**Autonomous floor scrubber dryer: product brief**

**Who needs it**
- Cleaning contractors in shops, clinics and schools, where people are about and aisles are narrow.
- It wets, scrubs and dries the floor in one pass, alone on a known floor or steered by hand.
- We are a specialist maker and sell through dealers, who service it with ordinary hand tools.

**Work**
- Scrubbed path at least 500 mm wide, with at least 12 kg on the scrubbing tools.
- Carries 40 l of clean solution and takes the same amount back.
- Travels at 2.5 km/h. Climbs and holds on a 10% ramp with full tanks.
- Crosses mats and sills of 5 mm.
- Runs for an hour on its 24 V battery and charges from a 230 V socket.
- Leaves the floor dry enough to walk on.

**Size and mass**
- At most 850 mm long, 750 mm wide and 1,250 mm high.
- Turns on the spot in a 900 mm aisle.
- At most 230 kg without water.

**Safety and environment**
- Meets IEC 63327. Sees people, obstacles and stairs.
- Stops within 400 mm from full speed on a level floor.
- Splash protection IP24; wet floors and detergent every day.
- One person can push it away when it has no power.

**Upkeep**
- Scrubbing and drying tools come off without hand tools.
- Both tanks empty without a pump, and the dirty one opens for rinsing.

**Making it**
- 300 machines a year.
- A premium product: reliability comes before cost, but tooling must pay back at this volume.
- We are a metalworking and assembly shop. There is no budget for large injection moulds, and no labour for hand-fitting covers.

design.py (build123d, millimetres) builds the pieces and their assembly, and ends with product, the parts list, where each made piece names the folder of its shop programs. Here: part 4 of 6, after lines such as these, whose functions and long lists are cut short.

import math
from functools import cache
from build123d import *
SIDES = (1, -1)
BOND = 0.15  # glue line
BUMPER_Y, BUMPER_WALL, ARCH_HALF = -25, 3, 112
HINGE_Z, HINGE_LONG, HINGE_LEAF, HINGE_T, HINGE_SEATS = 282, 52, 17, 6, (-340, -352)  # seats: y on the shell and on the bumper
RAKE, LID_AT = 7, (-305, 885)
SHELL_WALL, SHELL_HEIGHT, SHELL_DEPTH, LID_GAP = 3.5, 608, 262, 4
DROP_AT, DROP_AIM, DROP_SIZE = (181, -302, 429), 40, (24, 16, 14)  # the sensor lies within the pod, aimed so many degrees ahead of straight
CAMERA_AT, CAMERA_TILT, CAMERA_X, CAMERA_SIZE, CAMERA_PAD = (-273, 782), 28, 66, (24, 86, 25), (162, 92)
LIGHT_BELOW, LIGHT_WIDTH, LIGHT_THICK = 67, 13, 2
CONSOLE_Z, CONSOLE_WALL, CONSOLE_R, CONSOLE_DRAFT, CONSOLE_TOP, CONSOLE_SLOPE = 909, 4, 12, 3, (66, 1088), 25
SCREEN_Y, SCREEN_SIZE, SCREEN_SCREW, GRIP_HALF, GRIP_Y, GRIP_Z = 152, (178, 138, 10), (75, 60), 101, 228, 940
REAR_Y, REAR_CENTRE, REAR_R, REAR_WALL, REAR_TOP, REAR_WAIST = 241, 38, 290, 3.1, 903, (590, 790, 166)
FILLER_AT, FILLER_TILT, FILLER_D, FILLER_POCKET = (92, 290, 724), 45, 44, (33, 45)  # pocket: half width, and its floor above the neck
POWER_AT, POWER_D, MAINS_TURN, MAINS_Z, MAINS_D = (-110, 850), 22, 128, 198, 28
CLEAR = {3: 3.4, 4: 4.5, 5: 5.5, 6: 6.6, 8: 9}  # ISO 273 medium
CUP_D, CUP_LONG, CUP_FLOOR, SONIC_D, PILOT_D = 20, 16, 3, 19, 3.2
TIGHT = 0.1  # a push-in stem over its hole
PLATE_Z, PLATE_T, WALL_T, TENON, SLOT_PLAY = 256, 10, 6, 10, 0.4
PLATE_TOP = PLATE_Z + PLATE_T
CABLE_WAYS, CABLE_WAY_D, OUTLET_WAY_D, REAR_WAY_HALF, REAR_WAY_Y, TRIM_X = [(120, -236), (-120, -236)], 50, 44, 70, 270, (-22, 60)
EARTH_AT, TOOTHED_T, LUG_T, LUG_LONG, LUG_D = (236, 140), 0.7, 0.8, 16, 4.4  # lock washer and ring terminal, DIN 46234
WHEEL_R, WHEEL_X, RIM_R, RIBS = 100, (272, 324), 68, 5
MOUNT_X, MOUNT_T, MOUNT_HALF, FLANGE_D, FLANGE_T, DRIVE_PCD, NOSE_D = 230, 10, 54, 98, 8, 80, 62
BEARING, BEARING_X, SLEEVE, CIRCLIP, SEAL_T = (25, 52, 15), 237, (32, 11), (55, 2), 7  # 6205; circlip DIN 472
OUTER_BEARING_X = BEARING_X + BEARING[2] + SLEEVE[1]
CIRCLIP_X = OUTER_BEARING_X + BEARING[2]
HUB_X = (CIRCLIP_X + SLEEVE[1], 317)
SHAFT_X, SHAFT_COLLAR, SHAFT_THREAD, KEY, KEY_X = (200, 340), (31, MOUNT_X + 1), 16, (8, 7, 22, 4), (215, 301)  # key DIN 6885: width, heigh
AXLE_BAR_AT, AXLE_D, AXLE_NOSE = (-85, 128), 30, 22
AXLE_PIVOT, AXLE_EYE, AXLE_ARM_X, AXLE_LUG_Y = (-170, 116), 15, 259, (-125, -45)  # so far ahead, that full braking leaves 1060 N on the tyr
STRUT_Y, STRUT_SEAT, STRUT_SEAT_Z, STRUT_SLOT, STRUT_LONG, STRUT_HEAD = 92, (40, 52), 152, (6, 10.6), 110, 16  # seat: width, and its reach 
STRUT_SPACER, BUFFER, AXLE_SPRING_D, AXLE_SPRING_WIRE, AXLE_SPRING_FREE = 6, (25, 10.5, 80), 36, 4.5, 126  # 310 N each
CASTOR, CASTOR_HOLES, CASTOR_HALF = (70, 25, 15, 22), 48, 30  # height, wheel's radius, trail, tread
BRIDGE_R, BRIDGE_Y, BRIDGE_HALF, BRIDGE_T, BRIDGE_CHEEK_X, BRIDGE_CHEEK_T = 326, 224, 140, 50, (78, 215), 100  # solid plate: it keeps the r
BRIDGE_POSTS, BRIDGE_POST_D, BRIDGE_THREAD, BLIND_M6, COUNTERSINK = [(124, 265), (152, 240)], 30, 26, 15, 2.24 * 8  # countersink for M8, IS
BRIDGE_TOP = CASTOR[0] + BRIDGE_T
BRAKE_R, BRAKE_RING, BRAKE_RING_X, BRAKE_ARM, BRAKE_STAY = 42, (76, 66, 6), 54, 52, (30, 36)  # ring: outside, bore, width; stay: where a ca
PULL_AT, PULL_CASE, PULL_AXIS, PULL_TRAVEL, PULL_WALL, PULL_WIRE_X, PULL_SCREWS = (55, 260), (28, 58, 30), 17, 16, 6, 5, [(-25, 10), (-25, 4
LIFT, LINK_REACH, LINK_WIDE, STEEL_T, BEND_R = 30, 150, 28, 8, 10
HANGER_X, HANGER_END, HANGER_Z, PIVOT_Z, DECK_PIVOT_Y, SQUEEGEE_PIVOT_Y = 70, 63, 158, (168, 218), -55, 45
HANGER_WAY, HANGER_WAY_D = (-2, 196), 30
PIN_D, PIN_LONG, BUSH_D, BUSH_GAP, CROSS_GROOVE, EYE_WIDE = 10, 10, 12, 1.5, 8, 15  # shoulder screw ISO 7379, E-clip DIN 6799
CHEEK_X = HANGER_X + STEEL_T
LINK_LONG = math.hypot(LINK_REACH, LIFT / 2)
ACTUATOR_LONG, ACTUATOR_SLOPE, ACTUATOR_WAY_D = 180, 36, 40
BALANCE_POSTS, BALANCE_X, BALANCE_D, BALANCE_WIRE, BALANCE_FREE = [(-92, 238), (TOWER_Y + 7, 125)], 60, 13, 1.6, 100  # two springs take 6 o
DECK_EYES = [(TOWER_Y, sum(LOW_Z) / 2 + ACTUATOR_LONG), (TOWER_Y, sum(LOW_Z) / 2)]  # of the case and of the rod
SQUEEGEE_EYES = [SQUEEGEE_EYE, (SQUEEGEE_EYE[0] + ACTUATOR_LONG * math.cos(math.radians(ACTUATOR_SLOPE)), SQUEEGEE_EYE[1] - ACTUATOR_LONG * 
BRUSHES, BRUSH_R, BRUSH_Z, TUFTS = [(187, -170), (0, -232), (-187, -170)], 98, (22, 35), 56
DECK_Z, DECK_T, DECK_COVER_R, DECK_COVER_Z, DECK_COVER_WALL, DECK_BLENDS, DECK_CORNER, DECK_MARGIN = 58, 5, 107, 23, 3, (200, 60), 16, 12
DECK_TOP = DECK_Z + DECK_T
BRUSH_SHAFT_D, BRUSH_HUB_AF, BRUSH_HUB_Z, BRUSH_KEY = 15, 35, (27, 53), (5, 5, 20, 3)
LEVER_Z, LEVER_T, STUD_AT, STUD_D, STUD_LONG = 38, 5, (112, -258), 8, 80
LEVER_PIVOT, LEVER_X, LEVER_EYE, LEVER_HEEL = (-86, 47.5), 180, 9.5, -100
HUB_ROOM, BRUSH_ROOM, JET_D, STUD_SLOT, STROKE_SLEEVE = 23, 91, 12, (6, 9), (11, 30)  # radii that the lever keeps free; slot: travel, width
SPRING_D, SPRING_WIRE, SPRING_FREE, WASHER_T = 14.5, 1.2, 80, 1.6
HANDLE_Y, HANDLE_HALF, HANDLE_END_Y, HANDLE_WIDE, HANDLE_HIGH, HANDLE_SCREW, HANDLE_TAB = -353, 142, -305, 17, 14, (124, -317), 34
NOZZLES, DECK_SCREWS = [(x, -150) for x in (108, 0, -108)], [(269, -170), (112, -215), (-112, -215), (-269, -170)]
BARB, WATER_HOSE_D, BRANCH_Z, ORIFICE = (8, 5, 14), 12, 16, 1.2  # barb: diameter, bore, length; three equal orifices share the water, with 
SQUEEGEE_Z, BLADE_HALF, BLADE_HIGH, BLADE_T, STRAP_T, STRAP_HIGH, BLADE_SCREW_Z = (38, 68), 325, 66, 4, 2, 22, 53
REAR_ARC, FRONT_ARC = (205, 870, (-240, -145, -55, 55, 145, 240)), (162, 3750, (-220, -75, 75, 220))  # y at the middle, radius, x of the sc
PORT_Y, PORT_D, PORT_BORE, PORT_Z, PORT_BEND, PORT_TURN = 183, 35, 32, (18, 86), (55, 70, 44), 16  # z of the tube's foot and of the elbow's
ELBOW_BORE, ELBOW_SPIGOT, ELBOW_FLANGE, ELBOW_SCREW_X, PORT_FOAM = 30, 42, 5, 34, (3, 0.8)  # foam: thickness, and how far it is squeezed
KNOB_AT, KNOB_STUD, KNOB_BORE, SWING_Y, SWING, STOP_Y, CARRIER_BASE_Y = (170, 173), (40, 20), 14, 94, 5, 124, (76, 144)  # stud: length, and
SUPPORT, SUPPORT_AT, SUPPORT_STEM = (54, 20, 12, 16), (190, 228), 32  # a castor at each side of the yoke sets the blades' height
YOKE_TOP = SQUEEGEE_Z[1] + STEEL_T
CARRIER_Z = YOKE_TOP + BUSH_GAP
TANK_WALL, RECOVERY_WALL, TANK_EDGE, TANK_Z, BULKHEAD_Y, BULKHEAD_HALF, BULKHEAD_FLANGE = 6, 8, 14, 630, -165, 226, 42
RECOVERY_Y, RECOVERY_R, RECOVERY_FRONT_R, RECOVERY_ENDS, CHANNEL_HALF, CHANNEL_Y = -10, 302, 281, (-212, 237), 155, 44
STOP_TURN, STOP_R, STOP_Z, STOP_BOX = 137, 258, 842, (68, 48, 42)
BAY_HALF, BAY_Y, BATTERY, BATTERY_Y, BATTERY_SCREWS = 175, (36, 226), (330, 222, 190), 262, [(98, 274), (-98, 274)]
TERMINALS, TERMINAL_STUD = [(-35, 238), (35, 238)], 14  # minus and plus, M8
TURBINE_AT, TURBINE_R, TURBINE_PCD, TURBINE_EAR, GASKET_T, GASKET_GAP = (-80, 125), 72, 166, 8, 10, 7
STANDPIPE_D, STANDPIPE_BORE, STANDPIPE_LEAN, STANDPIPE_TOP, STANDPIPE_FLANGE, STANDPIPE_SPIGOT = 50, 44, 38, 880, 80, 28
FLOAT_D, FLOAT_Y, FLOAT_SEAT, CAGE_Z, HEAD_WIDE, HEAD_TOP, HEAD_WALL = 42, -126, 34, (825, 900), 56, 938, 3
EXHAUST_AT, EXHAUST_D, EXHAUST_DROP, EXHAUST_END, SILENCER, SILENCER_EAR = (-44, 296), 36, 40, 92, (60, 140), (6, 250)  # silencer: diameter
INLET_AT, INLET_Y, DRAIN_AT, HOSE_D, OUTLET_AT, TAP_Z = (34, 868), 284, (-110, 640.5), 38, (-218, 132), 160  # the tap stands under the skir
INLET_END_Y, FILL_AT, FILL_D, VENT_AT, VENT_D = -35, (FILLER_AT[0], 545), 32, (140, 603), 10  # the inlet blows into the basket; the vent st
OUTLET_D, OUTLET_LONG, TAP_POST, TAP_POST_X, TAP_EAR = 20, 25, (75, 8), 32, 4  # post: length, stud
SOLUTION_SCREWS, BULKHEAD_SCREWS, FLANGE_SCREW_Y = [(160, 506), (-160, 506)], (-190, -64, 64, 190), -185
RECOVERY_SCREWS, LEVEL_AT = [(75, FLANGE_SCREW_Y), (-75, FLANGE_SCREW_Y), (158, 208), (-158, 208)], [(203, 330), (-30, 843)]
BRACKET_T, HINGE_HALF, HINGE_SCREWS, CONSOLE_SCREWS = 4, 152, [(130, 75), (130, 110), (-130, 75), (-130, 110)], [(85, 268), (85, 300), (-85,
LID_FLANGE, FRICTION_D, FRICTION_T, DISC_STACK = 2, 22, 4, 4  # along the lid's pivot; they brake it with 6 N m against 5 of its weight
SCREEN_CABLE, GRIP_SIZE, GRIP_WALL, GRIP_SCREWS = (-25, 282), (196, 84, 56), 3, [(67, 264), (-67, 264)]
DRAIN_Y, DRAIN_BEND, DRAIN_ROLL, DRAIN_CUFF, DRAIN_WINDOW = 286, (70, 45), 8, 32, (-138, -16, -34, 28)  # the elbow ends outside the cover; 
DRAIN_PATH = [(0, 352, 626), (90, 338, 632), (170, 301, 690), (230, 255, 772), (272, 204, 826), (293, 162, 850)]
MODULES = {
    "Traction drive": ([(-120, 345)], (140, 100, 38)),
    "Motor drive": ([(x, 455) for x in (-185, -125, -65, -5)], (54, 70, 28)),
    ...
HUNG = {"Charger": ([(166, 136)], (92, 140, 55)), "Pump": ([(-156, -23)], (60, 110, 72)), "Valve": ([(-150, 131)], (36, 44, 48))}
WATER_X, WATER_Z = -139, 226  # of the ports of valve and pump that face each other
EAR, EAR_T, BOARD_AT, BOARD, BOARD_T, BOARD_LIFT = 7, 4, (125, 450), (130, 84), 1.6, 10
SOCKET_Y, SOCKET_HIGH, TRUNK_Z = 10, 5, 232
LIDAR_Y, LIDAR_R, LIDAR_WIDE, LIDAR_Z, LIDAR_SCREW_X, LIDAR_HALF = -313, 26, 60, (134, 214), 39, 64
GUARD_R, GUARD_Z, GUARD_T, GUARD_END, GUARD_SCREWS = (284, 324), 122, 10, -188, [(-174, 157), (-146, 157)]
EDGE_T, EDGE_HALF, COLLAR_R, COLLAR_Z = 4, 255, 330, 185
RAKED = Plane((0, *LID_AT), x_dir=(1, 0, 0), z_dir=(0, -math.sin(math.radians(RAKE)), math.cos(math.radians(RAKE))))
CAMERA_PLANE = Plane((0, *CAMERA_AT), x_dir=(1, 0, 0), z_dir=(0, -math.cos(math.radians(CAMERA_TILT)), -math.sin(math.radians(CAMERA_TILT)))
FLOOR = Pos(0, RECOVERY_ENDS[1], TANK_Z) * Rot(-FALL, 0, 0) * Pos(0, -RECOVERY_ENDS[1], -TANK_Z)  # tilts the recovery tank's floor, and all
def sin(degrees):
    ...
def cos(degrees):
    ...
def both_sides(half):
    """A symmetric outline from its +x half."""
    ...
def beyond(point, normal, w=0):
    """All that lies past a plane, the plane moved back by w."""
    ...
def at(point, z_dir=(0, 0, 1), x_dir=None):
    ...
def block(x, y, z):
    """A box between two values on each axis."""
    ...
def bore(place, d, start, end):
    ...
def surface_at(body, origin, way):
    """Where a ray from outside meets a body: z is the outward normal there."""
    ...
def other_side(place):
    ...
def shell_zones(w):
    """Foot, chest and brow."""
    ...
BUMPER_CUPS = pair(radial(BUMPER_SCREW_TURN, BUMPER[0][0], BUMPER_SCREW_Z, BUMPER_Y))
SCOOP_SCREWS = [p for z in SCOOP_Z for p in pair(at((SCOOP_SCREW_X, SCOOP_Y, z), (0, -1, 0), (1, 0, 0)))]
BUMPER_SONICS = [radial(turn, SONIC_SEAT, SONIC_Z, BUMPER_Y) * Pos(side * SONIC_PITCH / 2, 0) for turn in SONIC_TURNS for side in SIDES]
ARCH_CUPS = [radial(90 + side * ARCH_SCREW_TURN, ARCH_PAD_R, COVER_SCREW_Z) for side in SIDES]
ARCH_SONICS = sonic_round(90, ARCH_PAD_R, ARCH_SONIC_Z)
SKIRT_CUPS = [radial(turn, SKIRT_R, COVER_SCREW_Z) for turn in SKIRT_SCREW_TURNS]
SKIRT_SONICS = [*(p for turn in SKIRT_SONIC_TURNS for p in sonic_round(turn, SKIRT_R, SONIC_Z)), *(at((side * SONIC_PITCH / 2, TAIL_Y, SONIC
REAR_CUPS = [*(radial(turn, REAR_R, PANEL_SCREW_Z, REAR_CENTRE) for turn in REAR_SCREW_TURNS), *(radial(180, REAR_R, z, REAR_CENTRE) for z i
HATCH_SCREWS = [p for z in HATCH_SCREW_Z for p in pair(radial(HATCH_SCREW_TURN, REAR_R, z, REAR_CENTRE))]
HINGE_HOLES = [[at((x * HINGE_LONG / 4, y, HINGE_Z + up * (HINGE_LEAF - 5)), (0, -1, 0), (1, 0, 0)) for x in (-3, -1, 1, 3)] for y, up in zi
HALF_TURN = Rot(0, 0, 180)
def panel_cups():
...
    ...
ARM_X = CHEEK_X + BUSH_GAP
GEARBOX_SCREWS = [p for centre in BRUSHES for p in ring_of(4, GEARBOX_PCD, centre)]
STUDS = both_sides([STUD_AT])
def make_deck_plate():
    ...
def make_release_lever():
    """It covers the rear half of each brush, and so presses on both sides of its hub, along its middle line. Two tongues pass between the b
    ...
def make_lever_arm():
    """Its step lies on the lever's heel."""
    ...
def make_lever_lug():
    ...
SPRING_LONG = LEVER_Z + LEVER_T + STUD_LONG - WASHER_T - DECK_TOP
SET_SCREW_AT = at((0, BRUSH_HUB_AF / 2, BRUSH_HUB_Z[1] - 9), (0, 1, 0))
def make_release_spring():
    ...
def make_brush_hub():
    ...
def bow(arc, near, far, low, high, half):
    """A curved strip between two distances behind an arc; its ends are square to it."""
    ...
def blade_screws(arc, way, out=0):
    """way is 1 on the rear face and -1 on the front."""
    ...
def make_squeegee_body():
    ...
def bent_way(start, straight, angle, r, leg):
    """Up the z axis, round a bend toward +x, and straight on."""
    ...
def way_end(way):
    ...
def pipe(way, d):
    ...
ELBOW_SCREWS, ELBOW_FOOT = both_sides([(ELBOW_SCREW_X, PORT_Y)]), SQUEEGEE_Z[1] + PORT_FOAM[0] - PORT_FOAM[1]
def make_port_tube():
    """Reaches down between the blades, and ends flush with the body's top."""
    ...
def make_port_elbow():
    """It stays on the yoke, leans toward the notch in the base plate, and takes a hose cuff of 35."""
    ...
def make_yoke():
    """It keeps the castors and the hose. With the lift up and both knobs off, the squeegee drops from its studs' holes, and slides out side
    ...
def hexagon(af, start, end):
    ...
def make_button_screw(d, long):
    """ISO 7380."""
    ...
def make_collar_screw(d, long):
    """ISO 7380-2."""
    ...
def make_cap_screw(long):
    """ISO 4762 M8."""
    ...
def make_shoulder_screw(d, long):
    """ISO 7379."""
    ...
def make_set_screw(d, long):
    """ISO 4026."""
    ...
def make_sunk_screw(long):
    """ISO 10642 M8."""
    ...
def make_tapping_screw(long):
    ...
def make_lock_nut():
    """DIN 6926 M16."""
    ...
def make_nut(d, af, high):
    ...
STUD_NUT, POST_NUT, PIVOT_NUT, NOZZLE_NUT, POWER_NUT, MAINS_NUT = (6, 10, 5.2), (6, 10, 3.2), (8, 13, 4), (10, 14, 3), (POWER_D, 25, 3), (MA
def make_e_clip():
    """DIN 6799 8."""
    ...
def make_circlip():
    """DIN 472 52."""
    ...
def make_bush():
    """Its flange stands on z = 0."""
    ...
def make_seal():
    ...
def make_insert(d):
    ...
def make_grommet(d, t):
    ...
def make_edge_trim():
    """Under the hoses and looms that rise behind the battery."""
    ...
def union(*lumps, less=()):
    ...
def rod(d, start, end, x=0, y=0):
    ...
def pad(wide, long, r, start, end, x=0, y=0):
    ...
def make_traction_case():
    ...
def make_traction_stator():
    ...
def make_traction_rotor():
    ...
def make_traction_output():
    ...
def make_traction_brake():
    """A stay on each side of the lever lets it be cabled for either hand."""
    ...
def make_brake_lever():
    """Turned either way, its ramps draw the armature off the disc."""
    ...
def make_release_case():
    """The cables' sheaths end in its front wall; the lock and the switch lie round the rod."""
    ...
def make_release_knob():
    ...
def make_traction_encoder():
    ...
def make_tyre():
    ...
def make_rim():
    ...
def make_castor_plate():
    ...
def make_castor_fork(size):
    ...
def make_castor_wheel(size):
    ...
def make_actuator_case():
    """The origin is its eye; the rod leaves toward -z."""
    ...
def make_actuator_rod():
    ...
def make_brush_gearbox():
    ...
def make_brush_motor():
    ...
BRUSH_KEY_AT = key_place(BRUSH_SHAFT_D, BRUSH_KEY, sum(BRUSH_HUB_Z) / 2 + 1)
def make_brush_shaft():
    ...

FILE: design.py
def make_brush():
    low, high = BRUSH_Z
    root = BRUSH_R - 14
    lean = math.degrees(math.atan2(BRUSH_R - 4.3 - root, low))
    tuft = Pos(root, 0, low) * Rot(0, -lean, 0) * Solid.make_cone(4.2, 2.4, low + 8, Plane.XY.offset(-low - 6))
    with BuildPart() as brush:
        add([rod(2 * root + 8, low, high), revolved([(46, 0), (root + 2, 0), (root - 6, low), (48, low)]), *(Rot(0, 0, 360 * k / TUFTS) * tuft for k in range(TUFTS))])
        split(bisect_by=Plane.XY, keep=Keep.TOP)
        add([hexagon(BRUSH_HUB_AF + 0.3, BRUSH_HUB_Z[0], high), tube(2 * root + 3, 66, high - 4, high), *(rod(10, 0, high, *p) for p in ring_of(6, 2 * root - 20))], mode=Mode.SUBTRACT)
    return brush.part


def barb(place):
    """Its root is the place; it points along z."""
    d, way, long = BARB
    return union(bore(place, d, 0, long), less=[bore(place, way, 0, long)])


def nozzle(ways, top):
    """Water leaves by an orifice in its tip; ways: where its barbs point."""
    d, way, long = BARB
    branches = [at((0, 0, BRANCH_Z), along) for along in ways]
    return union(rod(10, -13, 0), rod(14, 0, top), *(bore(p, d, 0, 8 + long) for p in branches), less=[rod(ORIFICE, -13, 0), rod(way, -10, BRANCH_Z + 4), *(bore(p, way, 0, 8 + long) for p in branches)])


def make_nozzle():
    return nozzle([(-1, 0, 0)], BRANCH_Z + 7)


def make_manifold():
    """The middle nozzle, with a branch to each of the others."""
    return nozzle([(0, 0, 1), (1, 0, 0), (-1, 0, 0)], BRANCH_Z + 7)


def make_module(name):
    """A case on z = 0, with an ear at each end and a row of keyed sockets."""
    wide, high, deep = {**MODULES, **HUNG}[name][1]
    rows = SIDES if "fuse block" in name.lower() else [-1]
    slots = [block((x - 2, x + 2), (2 * SOCKET_Y - high / 2, high / 2), (deep - 5, deep)) for x in range(12 - wide // 2, wide // 2 - 8, 10)] if name in FINNED else []
    return union(pad(wide, high, 4, 0, deep), pad(14, high + 2 * EAR + 10, 4, 0, EAR_T), *(pad(wide - 6, 12, 2, deep, deep + SOCKET_HIGH, 0, row * (high / 2 - SOCKET_Y)) for row in rows), less=[*slots, *(rod(CLEAR[4], 0, EAR_T, 0, side * (high / 2 + EAR)) for side in SIDES)])


FINNED = ("Traction drive", "Motor drive", "Computer", "Converter", "Charger")


def hung_place(name):
    return at((*HUNG[name][0][0], PLATE_Z), (0, 0, -1), (1, 0, 0))


def water_ports(name):
    """Inlet and outlet: the valve's lie in line, the pump's outlet faces the way in the hanger."""
    (x, y), (wide, long, _) = HUNG[name][0][0], HUNG[name][1]
    outlet = at((x + wide / 2, *HANGER_WAY), (1, 0, 0)) if name == "Pump" else at((WATER_X, y - long / 2, WATER_Z), (0, -1, 0))
    return [at((WATER_X, y + long / 2, WATER_Z), (0, 1, 0)), outlet]


def make_water_module(name):
    return union(make_module(name), *(barb(hung_place(name).inverse() * port) for port in water_ports(name)))


def make_battery():
    wide, long, high = BATTERY
    feet = [pad(26, 44, 4, 0, 6, x, y - 10) for x, y in BATTERY_SCREWS]
    return union(pad(wide, long, 8, 0, high, 0, BATTERY_Y - long / 2), *feet, *(rod(8, high, high + TERMINAL_STUD, *p) for p in TERMINALS), less=[rod(CLEAR[8], 0, 6, *p) for p in BATTERY_SCREWS])


def make_terminal(high):
    """Lug and nut under their cover; the lead leaves along +y."""
    return union(pad(28, 28, 5, 0, high), bore(at((0, 0, high - 10), (0, 1, 0)), 14, 0, 20), less=[rod(8, 0, TERMINAL_STUD + 2)])


TERMINAL_HIGH = (22, 34)  # the plus lead's holds the main fuse
EXHAUST = at((EXHAUST_AT[0] - TURBINE_AT[0], 0, -EXHAUST_DROP), (0, 1, 0), (0, 0, -1))


def make_turbine():
    """It hangs from the bay's roof, which is z = 0."""
    eye = STANDPIPE_D / 2 + 3
    body = revolved([(0, -150), (30, -150), (42, -138), (42, -78), (TURBINE_R, -70), (TURBINE_R, -GASKET_GAP), (eye, -GASKET_GAP), (eye, -34), (0, -34)])
    centres = [(x - TURBINE_AT[0], y - TURBINE_AT[1]) for x, y in TURBINE_SCREWS]
    ears = [pad(30, 18, 8, -TURBINE_EAR, 0, TURBINE_PCD / 2 - 6).rotate(Axis.Z, math.degrees(math.atan2(y, x))) for x, y in centres]
    return union(body, *ears, bore(EXHAUST, EXHAUST_D, 30, EXHAUST_END), less=[rod(2 * TURBINE_R - 10, -GASKET_GAP, 1), bore(EXHAUST, EXHAUST_D - 5, 45, EXHAUST_END), *(rod(CLEAR[4], -TURBINE_EAR, 0, *p) for p in centres)])


EXHAUST_WAY = bent_way(EXHAUST_END - 18, EXHAUST_AT[1] - TURBINE_AT[1] - 50, 90, 50, 30)


def make_exhaust_elbow():
    return union(pipe(EXHAUST_WAY, EXHAUST_D + 6), less=[pipe(EXHAUST_WAY, EXHAUST_D - 1)])


def make_silencer():
    """The hose plugs into its top; it blows downward, under the skirt's edge."""
    (d, low), (x, y), (thick, ear) = SILENCER, EXHAUST_AT, SILENCER_EAR
    body = Pos(x, y) * revolved([(d / 2 - 8, low), (d / 2, low), (d / 2, PLATE_Z - 3), (HOSE_D / 2, PLATE_Z - 3), (HOSE_D / 2, PLATE_Z - 28), (d / 2 - 8, PLATE_Z - 40)], [0, 3, 3, 0, 0, 0])
    return union(body, pad(34, 30, 4, PLATE_Z - thick, PLATE_Z, x, ear + 6), less=[rod(CLEAR[4], PLATE_Z - thick, PLATE_Z, *p) for p in SILENCER_SCREWS])


def make_standpipe():
    """It leans forward to end under the float's mouth; its spigot reaches down into the turbine."""
    inside = STANDPIPE_FOOT * beyond((0, 0, 0), (0, 0, 1))
    slanted = lambda d: bore(STANDPIPE_PLACE, d, -STANDPIPE_D, STANDPIPE_LONG) & inside
    upright_rod = lambda d, deep: bore(STANDPIPE_FOOT, d, -deep, 0)
    return union(slanted(STANDPIPE_D), upright_rod(STANDPIPE_FLANGE, WALL_T - 1), upright_rod(STANDPIPE_D, STANDPIPE_SPIGOT), less=[slanted(STANDPIPE_BORE), upright_rod(STANDPIPE_BORE, STANDPIPE_SPIGOT)])


FLOAT_AT = (TURBINE_AT[0], FLOAT_Y, CAGE_Z[0] + HEAD_WALL + FLOAT_D / 2)
FLOAT_RISE = round(CAGE_Z[1] - math.sqrt(FLOAT_D**2 - FLOAT_SEAT**2) / 2 - FLOAT_AT[2], 1)

def make_float_head():
    """Air rises through the cage and its seat, and turns over into the standpipe, 55 above the full level. The cage's mesh sock isn't drawn"""
    (x, y, _), (low, seat), t, end = FLOAT_AT, CAGE_Z, HEAD_WALL, STANDPIPE_PLACE * Pos(0, 0, STANDPIPE_LONG)
    front, rear = y - HEAD_WIDE / 2, end.position.Y + 20
    chest = lambda w: pad(HEAD_WIDE - 2 * w, rear - front - 2 * w, 12 - w, seat + w, HEAD_TOP - w, x, (front + rear) / 2)
    neck = lambda d, start: bore(end, d, start, 2 * HEAD_WIDE) & beyond((0, 0, seat + t), (0, 0, -1))
    windows = [Pos(x, y) * Rot(0, 0, 45 + 90 * k) * block((-40, 40), (-13, 13), (low + 14, seat - 8)) for k in range(2)]
    ways = [chest(t), neck(STANDPIPE_BORE - 4, 0), bore(end, STANDPIPE_D, -20, 0), rod(FLOAT_D + 2, low + t, seat, x, y), rod(FLOAT_SEAT, seat, seat + t, x, y), *windows]
    return union(chest(0), neck(HEAD_WIDE - 1, -18), rod(FLOAT_D + 2 + 2 * t, low, seat, x, y), less=ways)


def make_float():
    return union(Solid.make_sphere(FLOAT_D / 2, angle1=-90, angle2=90))


def make_inlet():
    """An elbow in the tank's wall; the hose comes from +x."""
    way = bent_way(INLET_END_Y - RECOVERY_ENDS[1], INLET_Y - RECOVERY_ENDS[1] - 26, 90, 26, 34)
    return union(pipe(way, HOSE_D), rod(HOSE_D + 12, 0, 4), less=[pipe(way, PORT_BORE)])


FILL_LONG, VENT_LONG = 35, 25


def make_barb(d, out):
    """Through the solution tank's wall, which ends at z = 0."""
    return union(rod(d, -TANK_WALL, out), rod(d + 10, 0, 4), less=[rod(d - 4, -TANK_WALL, out)])


DRAIN_WAY = bent_way(-RECOVERY_WALL, DRAIN_Y - RECOVERY_ENDS[1], *DRAIN_BEND, DRAIN_CUFF + 4)


def make_drain_barb():
    return union(pipe(DRAIN_WAY, PORT_BORE), rod(PORT_BORE + 6, 0, 4), less=[pipe(DRAIN_WAY, PORT_BORE - 4)])


TAP_PORT = at((19, 0, PLATE_TOP - TAP_Z - 8), (1, 0, 0))
TAP_SEAT = PLATE_T + TAP_POST[0]
TAP_INLET, TAP_HOLES = TAP_SEAT - 22, [(0, side * TAP_POST_X) for side in SIDES]


def make_filter():
    """Tap and strainer; z points down. Its ears take the force on lever and bowl, and a short hose joins it to the tank. With the bowl off, the tap empties the tank."""
    tap = PLATE_TOP - TAP_Z
    bowl = revolved([(0, tap + 12), (19, tap + 12), (17, tap + 48), (0, tap + 48)], [0, 0, 6, 0])
    lever = Rot(0, 0, -55) * block((0, 56), (-5, 5), (tap - 3, tap + 3))
    ears = pad(20, 2 * TAP_POST_X + 16, 8, TAP_SEAT, TAP_SEAT + TAP_EAR)
    ways = [rod(OUTLET_D - 4, TAP_INLET, tap + 36), bore(TAP_PORT, BARB[1], -19, 0), *(rod(CLEAR[6], TAP_SEAT, tap, *p) for p in TAP_HOLES)]
    return union(rod(OUTLET_D, TAP_INLET, TAP_SEAT), rod(40, TAP_SEAT, tap + 12), ears, bowl, barb(TAP_PORT), lever, less=ways)


def make_level_switch():
    return union(rod(16, -48, 0), rod(16 + TIGHT, -TANK_WALL, 0), hexagon(21, 0, 8))


FILL_WAY, BREATHER_LONG = bent_way(0, 8, 90 - FILLER_TILT, 25, 34), 58
FILLER_INSIDE = Pos(0, 0, -REAR_WALL) * at((0, 0, 0), (0, 0, -1), (0, -1, 0))
BREATHER = FILLER_INSIDE * at((0, 0, 12), (0.55, 0.5, 0.65))


def make_filler():
    """It is put through the cover from inside; its barb points straight down."""
    inside = union(pipe(FILL_WAY, FILL_D), rod(FILLER_D + 8, 0, 3))
    return union(rod(FILLER_D - BOND, -REAR_WALL, 0), rod(FILLER_D - 2, 0, 16), FILLER_INSIDE * inside, bore(BREATHER, VENT_D, 0, BREATHER_LONG),
                 less=[rod(FILLER_D - 8, 1 - REAR_WALL, 16), rod(FILL_D - 4, -REAR_WALL, 0), FILLER_INSIDE * pipe(FILL_WAY, FILL_D - 4), bore(BREATHER, VENT_D - 4, 0, BREATHER_LONG)])


def make_filler_cap():
    return union(revolved([(0, 2), (25, 2), (25, 20), (0, 20)], [0, 0, 3, 0]), pad(40, 7, 3, 18, 27), less=[rod(FILLER_D - 2, 2, 16)])


def make_power_switch():
    body = revolved([(0, -30), (10, -30), (10, -16), (POWER_D / 2, -16), (POWER_D / 2, 0), (12.5, 0), (12.5, 1.4), (11.7, 2.2), (8.5, 2.2), (8.5, -0.3), (9.5, -0.3), (9.5, -1.3), (0, -1.3)])
    return union(body, *(block((x - 0.25, x + 0.25), (-1.4, 1.4), (-37, -30)) for x in (-5.5, 0, 5.5)))


def make_power_button():
    return revolved([(0, -1.3), (9.5, -1.3), (9.5, -0.3), (8.5, -0.3), (8.5, 2.5), (0, 2.5)], [0, 0, 0, 0, 0.25, 0])


def make_mains_inlet():
    """With its cap on."""
    return revolved([(0, -32), (MAINS_D / 2, -32), (MAINS_D / 2, 0), (19, 0), (19, 3), (16, 3), (16, 14), (0, 14)], [0, 0, 0, 0, 0, 0, 3, 0])


def make_ring_terminal():
    """The wire leaves along +x."""
    barrel = at((0, 0, LUG_D / 2), (1, 0, 0))
    return union(rod(11, 0, LUG_T), block((0, LUG_LONG - 3), (-2, 2), (0, LUG_T)), bore(barrel, LUG_D, LUG_LONG - 5, LUG_LONG), less=[rod(6.5, 0, LUG_T), bore(barrel, 2.3, LUG_LONG - 5, LUG_LONG)])


def make_sonic():
    return revolved([(0, -20), (SONIC_D / 2, -20), ((SONIC_D + TIGHT) / 2, -6), ((SONIC_D + TIGHT) / 2, 0), (12, 0), (11.5, 3), (8.5, 3), (8, 5), (0, 5)])


def make_lidar():
    """It hangs upside down; the beam leaves by the round head."""
    low, high = LIDAR_Z
    body = revolved([(0, low), (LIDAR_R - 4, low), (LIDAR_R, low + 32), (0, low + 32)], [0, 3, 0, 0])
    return union(body, pad(LIDAR_WIDE, LIDAR_WIDE, 10, low + 32, high), pad(2 * LIDAR_SCREW_X + 12, 16, 5, COLLAR_Z - EAR_T, COLLAR_Z), less=[rod(CLEAR[4], low, high, side * LIDAR_SCREW_X) for side in SIDES])


def make_safety_edge():
    """It lies along the guard's rim, half a millimetre behind the rail."""
    return union(Pos(0, BUMPER_Y) * HALF_TURN * bow((GUARD_R[1], GUARD_R[1], ()), 0, EDGE_T, GUARD_Z, GUARD_Z + GUARD_T, EDGE_HALF))


def make_camera():
    wide, long, _ = CAMERA_SIZE
    lenses = [rod(d, CAMERA_PROUD - 1, CAMERA_PROUD, 0, y) for y, d in ((-28, 8), (-8, 5), (6, 5), (28, 8))]
    return union(pad(wide, long, wide / 2 - 0.5, CAMERA_BACK, CAMERA_PROUD), less=[*lenses, *(rod(3, CAMERA_BACK, CAMERA_BACK + 6, 0, side * CAMERA_SCREW_Y) for side in SIDES)])


def make_drop_sensor():
    wide, long, deep = DROP_SIZE
    return union(pad(wide, long, 1, -deep, 0), less=[rod(7, -0.7, 0, side * 5) for side in SIDES])


@cache
def make_light_strip(side):
    """It lies along the brow, a fixed way under the lid."""
    sections = []
    for k in range(9):
        turn, taper = 26 + 6.8 * k, 0.5 if k in (0, 8) else 1
        way = RAKED.x_dir * side * sin(turn) - RAKED.y_dir * cos(turn)
        seat = Plane(surface_at(shell_zones(0)[2], RAKED.from_local_coords((0, -LID_AT[0] - 10, -LIGHT_BELOW)) + way * 500, -way))
        seat = Plane(seat.origin, x_dir=RAKED.z_dir.cross(seat.z_dir), z_dir=seat.z_dir)
        half = LIGHT_WIDTH / 2 * taper
        sections.append(Wire.make_polygon([seat.from_local_coords((0, y, z)) for y, z in ((-half, BOND), (half, BOND), (half - 1, LIGHT_THICK), (1 - half, LIGHT_THICK))]))
    return union(Solid.make_loft(sections))


KNUCKLE, HINGE_RIBS = at((0, HINGE_SEATS[1] - 8, HINGE_Z), (1, 0, 0)), (-24, -19, -7, 0, 7, 19, 24)


def make_hinge_leaf(upper):
    """The upper leaf carries the middle knuckle and the pin."""
    half, y = HINGE_LONG / 2 - 0.5, HINGE_SEATS[not upper]
    holes = [bore(at((side * HINGE_LONG / 4, y, HINGE_Z + (1 if upper else -1) * (HINGE_LEAF - 5)), (0, -1, 0)), CLEAR[4], 0, 8) for side in SIDES]
    low, high = sorted(HINGE_Z + (1 if upper else -1) * z for z in (9, HINGE_LEAF))
    ribs = [block((x - 1, x + 1), (y - HINGE_T - 3, y), (low, high)) for x in HINGE_RIBS]
    if upper:
        leaf = block((-half, half), (y - HINGE_T, y), (HINGE_Z + 1, HINGE_Z + HINGE_LEAF))
        return union(leaf, *ribs, block((-8, 8), (HINGE_SEATS[1] - 8, y), (HINGE_Z + 1, HINGE_Z + 6)), bore(KNUCKLE, 15, -8, 8), bore(KNUCKLE, 5, -half, half), less=holes)
    return union(block((-half, half), (y - HINGE_T, y), (HINGE_Z - HINGE_LEAF, HINGE_Z - 2)), *ribs, bore(KNUCKLE, 15, -half, half), less=[*holes, bore(KNUCKLE, 15.6, -8.2, 8.2), bore(KNUCKLE, 5.1, -half, half)])


def make_screen():
    wide, long, deep = SCREEN_SIZE
    screws = both_sides([SCREEN_SCREW])
    return union(pad(wide, long, 5, -deep, 0), less=[pad(*GLASS, 1, -1, 0, 0, GLASS_Y), *(rod(CLEAR[6], -deep, 0, *p) for p in screws), *(rod(12, CUP_FLOOR - deep, 0, *p) for p in screws)])


GLASS, GLASS_Y = (154, 86), -10  # 7 inch


def make_screen_glass():
    return union(pad(*GLASS, 1, -1, 0, 0, GLASS_Y))


def make_stop_box():
    wide, high, deep = STOP_BOX
    screws = both_sides([(wide / 2 - 8, 0)])
    return union(pad(wide, high, 6, 0, deep), less=[rod(22, deep - 20, deep), *(rod(CLEAR[6], 0, deep, *p) for p in screws), *(rod(12, CUP_FLOOR, deep, *p) for p in screws)])


def make_stop_button():
    deep = STOP_BOX[2]
    return revolved([(0, deep - 20), (11, deep - 20), (11, deep), (14, deep), (13, deep + 14), (20, deep + 19), (20, deep + 26), (0, deep + 28)], [0, 0, 0, 0, 0, 0, 3, 0])


@cache
def drain_line():
    start = Plane(DRAIN_PLACE * way_end(DRAIN_WAY))
    return Edge.make_spline([start.origin, *DRAIN_PATH], tangents=[start.z_dir, (Vector(DRAIN_PATH[-1]) - Vector(DRAIN_PATH[-2])).normalized()], scale=False)


def drain_plane(along):
    """Across the hose; past either end it runs straight on."""
    line = drain_line()
    share = min(1, max(0, along / line.length))
    tangent = line.tangent_at(share)
    return Plane(line.position_at(share), x_dir=tangent.cross(Vector(0, 0, 1)), z_dir=tangent).offset(along - share * line.length)


CUFF_D, CAP_THREAD = HOSE_D + 4, (PORT_BORE - 3, 9)  # the cap screws into the cuff: diameter, length


def make_drain_hose():
    """Corrugated between two thick, plain cuffs."""
    long, cuff = drain_line().length, DRAIN_CUFF
    ribs = range(12, int(long) - 112, 4)
    outside = [(-cuff, CUFF_D), (0, CUFF_D), *((along, HOSE_D - 4 * (k % 2)) for k, along in enumerate(ribs)), *((long - back, CUFF_D) for back in (105, 80, 55, 30, 0))]
    inside = [(-cuff - 2, PORT_BORE), (0, PORT_BORE), *((along, PORT_BORE - 3) for along in range(14, int(long) - 8, 16)), (long + 2, PORT_BORE - 3)]
    skin, hollow_way = (Solid.make_loft([Wire.make_circle(d / 2, drain_plane(along)) for along, d in rings], True) for rings in (outside, inside))
    return union(skin, less=[hollow_way])


def make_drain_clamp():
    band = drain_plane(-DRAIN_CUFF / 2).location
    return union(band * tube(CUFF_D + 1.6, CUFF_D, -4.5, 4.5), band * bore(at((0, -CUFF_D / 2 - 4.6, 0), (1, 0, 0)), 9, -10, 10))


def make_drain_cap():
    end = drain_plane(drain_line().length).location
    return union(end * revolved([(0, 0), (24, 0), (25, 4), (25, 22), (16, 30), (0, 30)]), end * pad(8, 36, 3, 28, 44), bore(end, CAP_THREAD[0], -CAP_THREAD[1], 0))


def hose_clip(place, d, hole):
    """A band that is open away from its foot, so that the hose pulls out."""
    foot = (place * Pos(0, 26)).position
    along = min(range(int(drain_line().length)), key=lambda a: (drain_line().position_at(a / drain_line().length) - foot).length)
    across = drain_plane(along)
    ring = Plane(across.origin, x_dir=(across.origin - foot) - across.z_dir * (across.origin - foot).dot(across.z_dir), z_dir=across.z_dir).location
    post = bore(at(foot, across.origin - foot), 12, 0, (across.origin - foot).length) & beyond(place.position, Plane(place).z_dir)
    return union(ring * tube(d + 6, d + 0.6, -7, 7), post, place * pad(14, 42, 4, 0, 3, 0, 13), less=[bore(place, hole, 0, 3), bore(ring, d + 0.6, -30, 30), ring * block((0, 40), (-0.4 * d, 0.4 * d), (-8, 8))])


def make_drain_clip():
    return hose_clip(clip_place(), HOSE_D, CLEAR[4])


def make_drain_holder():
    """It keeps the capped end above the water."""
    return hose_clip(HOLDER_PLACE, CUFF_D, CLEAR[6])


# ---- Where the copies stand: left before right ----

HERE = Location()
AXLES = [at((0, 0, WHEEL_R), (side, 0, 0), (0, 0, 1)) for side in SIDES]
FLANGE_SCREWS = [axle * Pos(*p, FLANGE_X + FLANGE_T) for axle in AXLES for p in ring_of(4, DRIVE_PCD)]
BEARINGS = [axle * Pos(0, 0, x) for axle in AXLES for x in (BEARING_X, OUTER_BEARING_X)]
AXLE_EYES = [at((side * AXLE_LUG_X, *AXLE_PIVOT), (side, 0, 0)) for side in SIDES]
GUARD_SCREW_PLACES = [at((side * (AXLE_LUG_X + STEEL_T), *p), (side, 0, 0)) for side in SIDES for p in GUARD_SCREWS]
STRUT_TOPS = [at((*p, PLATE_Z), (0, 0, -1)) for p in STRUTS]
CASTOR_SEATS = [Pos(*p, CASTOR[0]) for p in CASTORS]
SUPPORT_SEATS = [Pos(*p, SUPPORT[0]) for p in both_sides([SUPPORT_AT])]
SUPPORT_NUTS = [at((*p, z), (0, 0, up)) for p in both_sides([SUPPORT_AT]) for z, up in ((SQUEEGEE_Z[1], -1), (YOKE_TOP, 1))]
NOZZLE_PLACES = [Pos(*NOZZLES[0], DECK_TOP), Pos(*NOZZLES[2], DECK_TOP) * HALF_TURN]
TURBINE_PLACE = FLOOR * Pos(*TURBINE_AT, ROOF_Z)
TERMINAL_PLACES = [Pos(*p, PLATE_TOP + BATTERY[2]) * Rot(0, 0, turn) for p, turn in zip(TERMINALS, (-35, 35))]
CASTOR_SCREWS = [seat * at((*p, -2), (0, 0, -1)) for seat in CASTOR_SEATS for p in grid(CASTOR_HOLES, CASTOR_HOLES)]
LINKS = [at((side * ARM_X, y, z), (side, 0, 0), (0, way * LINK_REACH, -LIFT / 2)) for y, way in ((DECK_PIVOT_Y, -1), (SQUEEGEE_PIVOT_Y, 1)) for side in SIDES for z in PIVOT_Z]
EYES = [*(link * Pos(x, 0) for link in LINKS for x in (0, LINK_LONG)), *(at((side * LEVER_X, *LEVER_PIVOT), (side, 0, 0)) for side in SIDES), at((0, SWING_Y, CARRIER_Z - BUSH_GAP), (0, 0, -1))]
BUSHES = [eye * Rot(180, 0, 0) for eye in EYES]
PIVOT_SCREWS = [*(eye * Pos(0, 0, -BUSH_GAP) for eye in EYES), at((0, STOP_Y, CARRIER_Z), (0, 0, -1))]
ACTUATORS = [at((0, *case), Vector(0, *case) - Vector(0, *end), (1, 0, 0)) for case, end in (DECK_EYES, SQUEEGEE_EYES)]
CROSS_SHAFTS = [at((0, *p), (1, 0, 0), (0, 0, 1)) for p in (DECK_EYES[1], *SQUEEGEE_EYES)]
SHAFT_ENDS = [shaft * Rot(90 - 90 * side, 0, 0) for shaft in CROSS_SHAFTS for side in SIDES]
LUG_X = EYE_WIDE / 2 + 0.5
ACTUATOR_SCREW = at((-LUG_X, *DECK_EYES[0]), (1, 0, 0))
PIVOT_NUTS = [p * at((0, 0, -STEEL_T), (0, 0, -1)) for p in (*PIVOT_SCREWS, ACTUATOR_SCREW)]
POSTS = [at((side * HANGER_X, *p), (-side, 0, 0)) for p in BALANCE_POSTS for side in SIDES]
BALANCES = [at((side * BALANCE_X, *BALANCE_POSTS[0]), Vector(0, *BALANCE_POSTS[1]) - Vector(0, *BALANCE_POSTS[0]), (1, 0, 0)) * Pos(0, 0, 3) for side in SIDES]
BRUSH_AXES = [Pos(*p) for p in BRUSHES]
BLADE_SCREWS = [*blade_screws(REAR_ARC, 1, BLADE_T + STRAP_T), *blade_screws(FRONT_ARC, -1, BLADE_T + STRAP_T)]
MODULE_PLACES = {**{name: [PANEL_FACE * Pos(*p) for p in middles] for name, (middles, _) in MODULES.items()}, **{name: [hung_place(name)] for name in HUNG}}
EAR_SCREWS = [*(PANEL_FACE * Pos(*p, EAR_T) for p in ear_holes(MODULES)), *(at((*p, PLATE_Z - EAR_T), (0, 0, -1)) for p in ear_holes(HUNG)), *(at((side * LIDAR_SCREW_X, LIDAR_Y, COLLAR_Z - EAR_T), (0, 0, -1)) for side in SIDES)]
EARTH = at((*EARTH_AT, PLATE_Z), (0, 0, -1), (0, 1, 0))
CAMERA_SCREWS = [CAMERA_PLANE.location * at((*p, CAMERA_BACK - CAMERA_SHEET), (0, 0, -1)) for p in grid(2 * CAMERA_X, 2 * CAMERA_SCREW_Y)]
SONICS = [*BUMPER_SONICS, *ARCH_SONICS, *(HALF_TURN * p for p in ARCH_SONICS), *SKIRT_SONICS]
REAR_POST = REAR_CENTRE + REAR_R - CUP_LONG - RECOVERY_ENDS[1]
TANK_WASHERS = [*(p * Pos(0, 0, WALL_T) for p in SOLUTION_INSERTS), *(FLOOR * at((*p, ROOF_Z), (0, 0, -1)) for p in RECOVERY_SCREWS)]
BRACKET_WASHERS = [*(Pos(*p, CONSOLE_Z) for p in HINGE_SCREWS), *(at((*p, BRACKET_Z), (0, 0, -1)) for p in CONSOLE_SCREWS)]
PAD_SEATS = [p * at((0, 0, -wall - BOND), (0, 0, -1), (1, 0, 0)) for holes, wall in zip([*HINGE_HOLES, [clip_place(), *HATCH_SCREWS]], (SHELL_WALL, BUMPER_WALL, REAR_WALL)) for p in holes]
LID_SHOULDER = FRICTION_T + BRACKET_T + DISC_STACK
LID_OPEN, BRAKE_TURN = 102, round(math.degrees(PULL_TRAVEL / BRAKE_ARM), 1)
SQUEEGEE_STROKE = round(ACTUATOR_LONG - math.dist(SQUEEGEE_EYES[0], (SQUEEGEE_EYES[1][0], SQUEEGEE_EYES[1][1] + LIFT)), 1)


def turn_to(pivot, face_z, y, z):
    """How far a level face has turned about x when it meets a rim at y and z."""
    y, z, high = y - pivot[0], z - pivot[1], face_z - pivot[1]
    return round(math.copysign(math.degrees(math.acos(high / math.hypot(y, z))), y) - math.degrees(math.atan2(y, z)), 1)


AXLE_DROOP = turn_to(AXLE_PIVOT, STRUT_SEAT_Z, STRUT_Y + math.sqrt(STRUT_HEAD**2 - STRUT_SLOT[1] ** 2) / 2, PLATE_Z - STRUT_SPACER - STRUT_LONG)
AXLE_BUMP = turn_to(AXLE_PIVOT, STRUT_SEAT_Z + STEEL_T, STRUT_Y + BUFFER[0] / 2, PLATE_Z - STRUT_SPACER - BUFFER[2])
STROKE_SLEEVE_Z = DECK_TOP + SPRING_LONG - STROKE_SLEEVE[1]
LEVER_TURN = -turn_to(LEVER_PIVOT, DECK_TOP, STUD_AT[1] - math.sqrt(STROKE_SLEEVE[0] ** 2 - STUD_SLOT[1] ** 2) / 2, STROKE_SLEEVE_Z)


def cup_places():
    return {"Bumper": BUMPER_CUPS, "Left arch": ARCH_CUPS, "Right arch": [HALF_TURN * p for p in ARCH_CUPS], "Skirt": SKIRT_CUPS, "Left panel": panel_cups(), "Right panel": [other_side(p) for p in panel_cups()], "Rear": REAR_CUPS}

def m6_screws():
    """Where each kind of M6x12 goes."""
    down = lambda points, z: [at((*p, z), (0, 0, -1)) for p in points]
    up = lambda points, z: [Pos(*p, z) for p in points]
    return {
        "Castor screw": CASTOR_SCREWS,
        "Gearbox screw": down(GEARBOX_SCREWS, DECK_Z),
        "Elbow screw": up(ELBOW_SCREWS, YOKE_TOP + ELBOW_FLANGE),
        "Release screw": [PULL_PLACE * Pos(*p, EAR_T) for p in PULL_SCREWS],
        "Holder screw": [HOLDER_PLACE * Pos(0, 0, 3)],
        "Tap screw": [OUTLET_PLACE * Pos(*p, TAP_SEAT + TAP_EAR) for p in TAP_HOLES],
        "Bulkhead screw": up([(x, FLANGE_SCREW_Y) for x in BULKHEAD_SCREWS], PLATE_TOP + WALL_T),
        "Grip screw": up(GRIP_SCREWS, GRIP_Z + GRIP_WALL),
        "Scoop screw": [p * Pos(0, 0, WASHER_T) for p in SCOOP_SCREWS],
        "Cover screw": [p * Pos(0, 0, CUP_FLOOR - CUP_LONG) for cups in cup_places().values() for p in cups],
    }


def insert_places():
    return {"Solution": SOLUTION_INSERTS, "Recovery": [p for p in recovery_inserts() if p not in STOP_SCREWS], "Console": CONSOLE_INSERTS, "Lid": LID_INSERTS}


def behind_cover(nut, r, wall):
    """Two corners of the nut bear on the hollow wall."""
    return Pos(0, 0, math.sqrt((r - wall) ** 2 - nut[1] ** 2 / 3) - r - nut[2])


if __name__ == "__main__":
    m6, cups, inserts = m6_screws(), cup_places(), insert_places()
    screw, collar_screw, screw_pad, cup, insert, sonic, bush, link = make_button_screw(6, 12), make_collar_screw(6, 12), make_screw_pad(), make_screw_cup(), make_insert(6), make_sonic(), make_bush(), make_link()
    long_tab, short_tab, wheel_plate, hanger, bay_wall, tower, arm = make_long_tab(), make_short_tab(), make_wheel_plate(), make_hanger(), make_bay_wall(), make_tower(), make_lever_arm()
    housing, shaft, sleeve, tyre, rim, arch, hub, brush = make_bearing_housing(), make_wheel_shaft(), make_shaft_sleeve(), make_tyre(), make_rim(), make_arch_cover(), make_brush_hub(), make_brush()
    balance, cross_shaft, spacer, spring, gearbox, motor_drive = make_balance_spring(), make_cross_shaft(), make_spacer_tube(), make_release_spring(), make_brush_gearbox(), make_module("Motor drive")
    castor_plate, castor_fork, castor_wheel = make_castor_plate(), make_castor_fork(CASTOR), make_castor_wheel(CASTOR)
    assembly = Compound(children=[
        Pos(0, 0, PLATE_Z) * make_base_plate(),  # Base plate-1
        *[p * long_tab for p in long_tabs()],  # Long tab
        *[p * short_tab for p in short_tabs()],  # Short tab
        *[p * make_panel_tab() for p in panel_tabs()],  # Panel tab
        *[upright(x) * make_axle_lug() for x in (AXLE_LUG_X, -AXLE_LUG_X - STEEL_T)],  # Axle lug
        *[upright(x) * wheel_plate for x in (MOUNT_X, -FLANGE_X)],  # Wheel plate
        at((0, *AXLE_BAR_AT), (1, 0, 0)) * make_axle_bar(),  # Axle bar-1
        *[upright(x) * make_axle_arm() for x in (AXLE_ARM_X, -AXLE_ARM_X - MOUNT_T)],  # Axle arm
        *[Pos(*p, STRUT_SEAT_Z) * make_spring_seat() for p in STRUTS],  # Spring seat
        *[p * Rot(180, 0, 0) * bush for p in AXLE_EYES],  # Axle bush
        *[p * Pos(0, 0, -BUSH_GAP) * make_shoulder_screw(PIN_D, PIN_LONG) for p in AXLE_EYES],  # Axle screw
        *[p * tube(BUFFER[0], 8.4, 0, STRUT_SPACER) for p in STRUT_TOPS],  # Strut spacer
        *[p * Pos(0, 0, STRUT_SPACER) * tube(*BUFFER[:2], 0, BUFFER[2]) for p in STRUT_TOPS],  # Strut buffer
        *[p * Pos(0, 0, STRUT_SPACER) * make_shoulder_screw(PIN_D, STRUT_LONG) for p in STRUT_TOPS],  # Strut screw
        *[p * make_axle_spring() for p in STRUT_TOPS],  # Axle spring
        *[upright(x) * hanger for x in (HANGER_X, -CHEEK_X)],  # Hanger
        Pos(0, 0, CASTOR[0]) * make_castor_seat(),  # Castor seat-1
        Pos(0, 0, CASTOR[0]) * make_castor_bridge(),  # Castor bridge-1
        *[p * make_bridge_cheek() for p in (Pos(0, 0, BRIDGE_TOP), Pos(0, 0, BRIDGE_TOP + BRIDGE_CHEEK_T) * Rot(0, 180, 0))],  # Bridge cheek
        *[Pos(*p, PLATE_Z) * make_bridge_post() for p in both_sides(BRIDGE_POSTS)],  # Bridge post
        *[Pos(*p, PLATE_TOP) * make_sunk_screw(30) for p in both_sides(BRIDGE_POSTS)],  # Bridge screw
        Pos(0, 0, GUARD_Z) * make_guard(),  # Guard-1
        *[upright(x) * make_guard_ear() for x in (AXLE_LUG_X - STEEL_T, -AXLE_LUG_X)],  # Guard ear
        *[p * make_cap_screw(16) for p in GUARD_SCREW_PLACES],  # Guard screw
        HERE * make_safety_edge(),  # Safety edge-1
        HERE * make_lidar_bracket(),  # Lidar bracket-1
        *[upright(x) * bay_wall for x in (BAY_HALF - WALL_T, -BAY_HALF)],  # Bay wall
        FLOOR * Pos(0, 0, ROOF_Z) * make_bay_roof(),  # Bay roof-1
        HERE * make_bulkhead(),  # Bulkhead-1
        upright(-LUG_X - STEEL_T) * make_actuator_lug(),  # Actuator lug-1
        *[Pos(*p, PLATE_Z) * make_grommet(CABLE_WAY_D, PLATE_T) for p in CABLE_WAYS],  # Grommet
        *[upright(x) * Pos(*HANGER_WAY) * make_grommet(HANGER_WAY_D, STEEL_T) for x in (HANGER_X, -CHEEK_X)],  # Hanger grommet
        HERE * make_edge_trim(),  # Edge trim-1
        EARTH * tube(11, 6.4, 0, TOOTHED_T),  # Earth lock washer-1
        EARTH * Pos(0, 0, TOOTHED_T) * make_ring_terminal(),  # Earth lug-1
        EARTH * Pos(0, 0, TOOTHED_T + LUG_T) * make_button_screw(6, 8),  # Earth screw-1
        *[p * castor_plate for p in CASTOR_SEATS[:2]],  # Front castor plate
        *[p * castor_fork for p in CASTOR_SEATS[:2]],  # Front castor fork
        *[p * castor_wheel for p in CASTOR_SEATS[:2]],  # Front castor wheel
        *[p * castor_plate for p in CASTOR_SEATS[2:]],  # Rear castor plate
        *[p * castor_fork for p in CASTOR_SEATS[2:]],  # Rear castor fork
        *[p * castor_wheel for p in CASTOR_SEATS[2:]],  # Rear castor wheel
        *[p * screw for p in m6["Castor screw"]],  # Castor screw
        *[p * make_traction_case() for p in AXLES],  # Traction case
        *[p * make_traction_stator() for p in AXLES],  # Traction stator
        *[p * make_traction_rotor() for p in AXLES],  # Traction rotor
        *[p * make_traction_output() for p in AXLES],  # Traction output
        *[p * make_traction_brake() for p in AXLES],  # Traction brake
        *[p * make_traction_encoder() for p in AXLES],  # Traction encoder
        *[p * make_brake_lever() for p in AXLES],  # Brake lever
        PULL_PLACE * make_release_case(),  # Release case-1
        PULL_PLACE * make_release_knob(),  # Release knob-1
        *[p * screw for p in m6["Release screw"]],  # Release screw
        *[p * housing for p in AXLES],  # Bearing housing
        *[p * make_cap_screw(30) for p in FLANGE_SCREWS],  # Flange screw
        *[p * shaft for p in AXLES],  # Wheel shaft
        *[p * key_place(BEARING[0], KEY, x) * key_shape(KEY, KEY[1]) for p in AXLES for x in KEY_X],  # Wheel key
        *[p * tube(33.6, BEARING[0], 0, BEARING[2]) for p in BEARINGS],  # Bearing inner ring
        *[p * tube(BEARING[1], 33.8, 0, BEARING[2]) for p in BEARINGS],  # Bearing outer ring
        *[p * Pos(0, 0, BEARING[2]) * sleeve for p in BEARINGS],  # Shaft sleeve
        *[p * Pos(0, 0, CIRCLIP_X) * make_circlip() for p in AXLES],  # Circlip
        *[p * Pos(0, 0, NOSE_X - SEAL_T) * make_seal() for p in AXLES],  # Shaft seal
        *[p * rim for p in AXLES],  # Rim
        *[p * tyre for p in AXLES],  # Tyre
        *[p * Pos(0, 0, HUB_X[1]) * make_lock_nut() for p in AXLES],  # Wheel nut
        *[p * link for p in LINKS],  # Link
        *[p * bush for p in BUSHES],  # Bush
        *[p * make_shoulder_screw(PIN_D, PIN_LONG) for p in PIVOT_SCREWS],  # Pivot screw
        *[p * make_actuator_case() for p in ACTUATORS],  # Actuator
        *[p * make_actuator_rod() for p in ACTUATORS],  # Actuator rod
        ACTUATOR_SCREW * make_shoulder_screw(PIN_D, 2 * LUG_X),  # Actuator screw-1
        *[p * make_nut(*PIVOT_NUT) for p in PIVOT_NUTS],  # Pivot nut
        *[p * Pos(0, 0, 25 - STEEL_T) * make_button_screw(6, 25) for p in POSTS],  # Spring post
        *[p * make_nut(*POST_NUT) for p in POSTS],  # Post nut
        *[p * balance for p in BALANCES],  # Balance spring
        *[p * cross_shaft for p in CROSS_SHAFTS],  # Cross shaft
        *[p * Pos(0, 0, LUG_X) * spacer for p in SHAFT_ENDS],  # Spacer tube
        *[p * Pos(0, 0, CLIP_X) * make_e_clip() for p in SHAFT_ENDS],  # E-clip
        Pos(0, 0, DECK_Z) * make_deck_plate(),  # Deck plate-1
        *[upright(x) * tower for x in (HANGER_X, -CHEEK_X)],  # Tower
        HERE * make_deck_cover(),  # Deck cover-1
        *[Pos(*p, DECK_TOP + DECK_COVER_WALL) * make_collar_screw(5, 8) for p in DECK_SCREWS],  # Deck screw
        *[p * gearbox for p in BRUSH_AXES],  # Brush gearbox
        *[p * make_brush_motor() for p in BRUSH_AXES],  # Brush motor
        *[p * make_brush_shaft() for p in BRUSH_AXES],  # Brush shaft
        *[p * screw for p in m6["Gearbox screw"]],  # Gearbox screw
        *[p * BRUSH_KEY_AT * key_shape(BRUSH_KEY, BRUSH_KEY[1]) for p in BRUSH_AXES],  # Brush key
        *[p * hub for p in BRUSH_AXES],  # Brush hub
        *[p * SET_SCREW_AT * make_set_screw(6, 10) for p in BRUSH_AXES],  # Set screw
        *[p * brush for p in BRUSH_AXES],  # Brush
        *[p * make_nozzle() for p in NOZZLE_PLACES],  # Nozzle
        Pos(*NOZZLES[1], DECK_TOP) * make_manifold(),  # Manifold-1
        *[at((*p, DECK_Z), (0, 0, -1)) * make_nut(*NOZZLE_NUT) for p in NOZZLES],  # Nozzle nut
        Pos(0, 0, LEVER_Z) * make_release_lever(),  # Release lever-1
        *[upright(x) * arm for x in (LEVER_X, -LEVER_X - STEEL_T)],  # Lever arm
        *[upright(x) * make_lever_lug() for x in (LEVER_X - BUSH_GAP - STEEL_T, BUSH_GAP - LEVER_X)],  # Lever lug
        *[Pos(*p, LEVER_Z + LEVER_T) * make_shoulder_screw(STUD_D, STUD_LONG) for p in STUDS],  # Spring stud
        *[Pos(*p, LEVER_Z + LEVER_T) * tube(15, 8.4, 0, DECK_Z - LEVER_Z - LEVER_T) for p in STUDS],  # Stop sleeve
        *[Pos(*p, STROKE_SLEEVE_Z) * tube(STROKE_SLEEVE[0], 8.2, 0, STROKE_SLEEVE[1]) for p in STUDS],  # Stroke sleeve
        *[at((*p, LEVER_Z), (0, 0, -1)) * make_nut(*STUD_NUT) for p in STUDS],  # Stud nut
        *[Pos(*p, DECK_TOP) * spring for p in STUDS],  # Release spring
        *[Pos(*p, DECK_TOP + SPRING_LONG) * tube(16, 8.4, 0, WASHER_T) for p in STUDS],  # Spring washer
        Pos(0, 0, LEVER_Z + LEVER_T) * make_handle(),  # Handle-1
        *[at((*p, LEVER_Z), (0, 0, -1)) * make_tapping_screw(16) for p in both_sides([HANDLE_SCREW])],  # Handle screw
        HERE * make_carrier(),  # Carrier-1
        Pos(0, 0, SQUEEGEE_Z[1]) * make_yoke(),  # Yoke-1
        HERE * make_squeegee_body(),  # Squeegee body-1
        Pos(0, PORT_Y) * make_port_tube(),  # Port tube-1
        HERE * make_port_elbow(),  # Port elbow-1
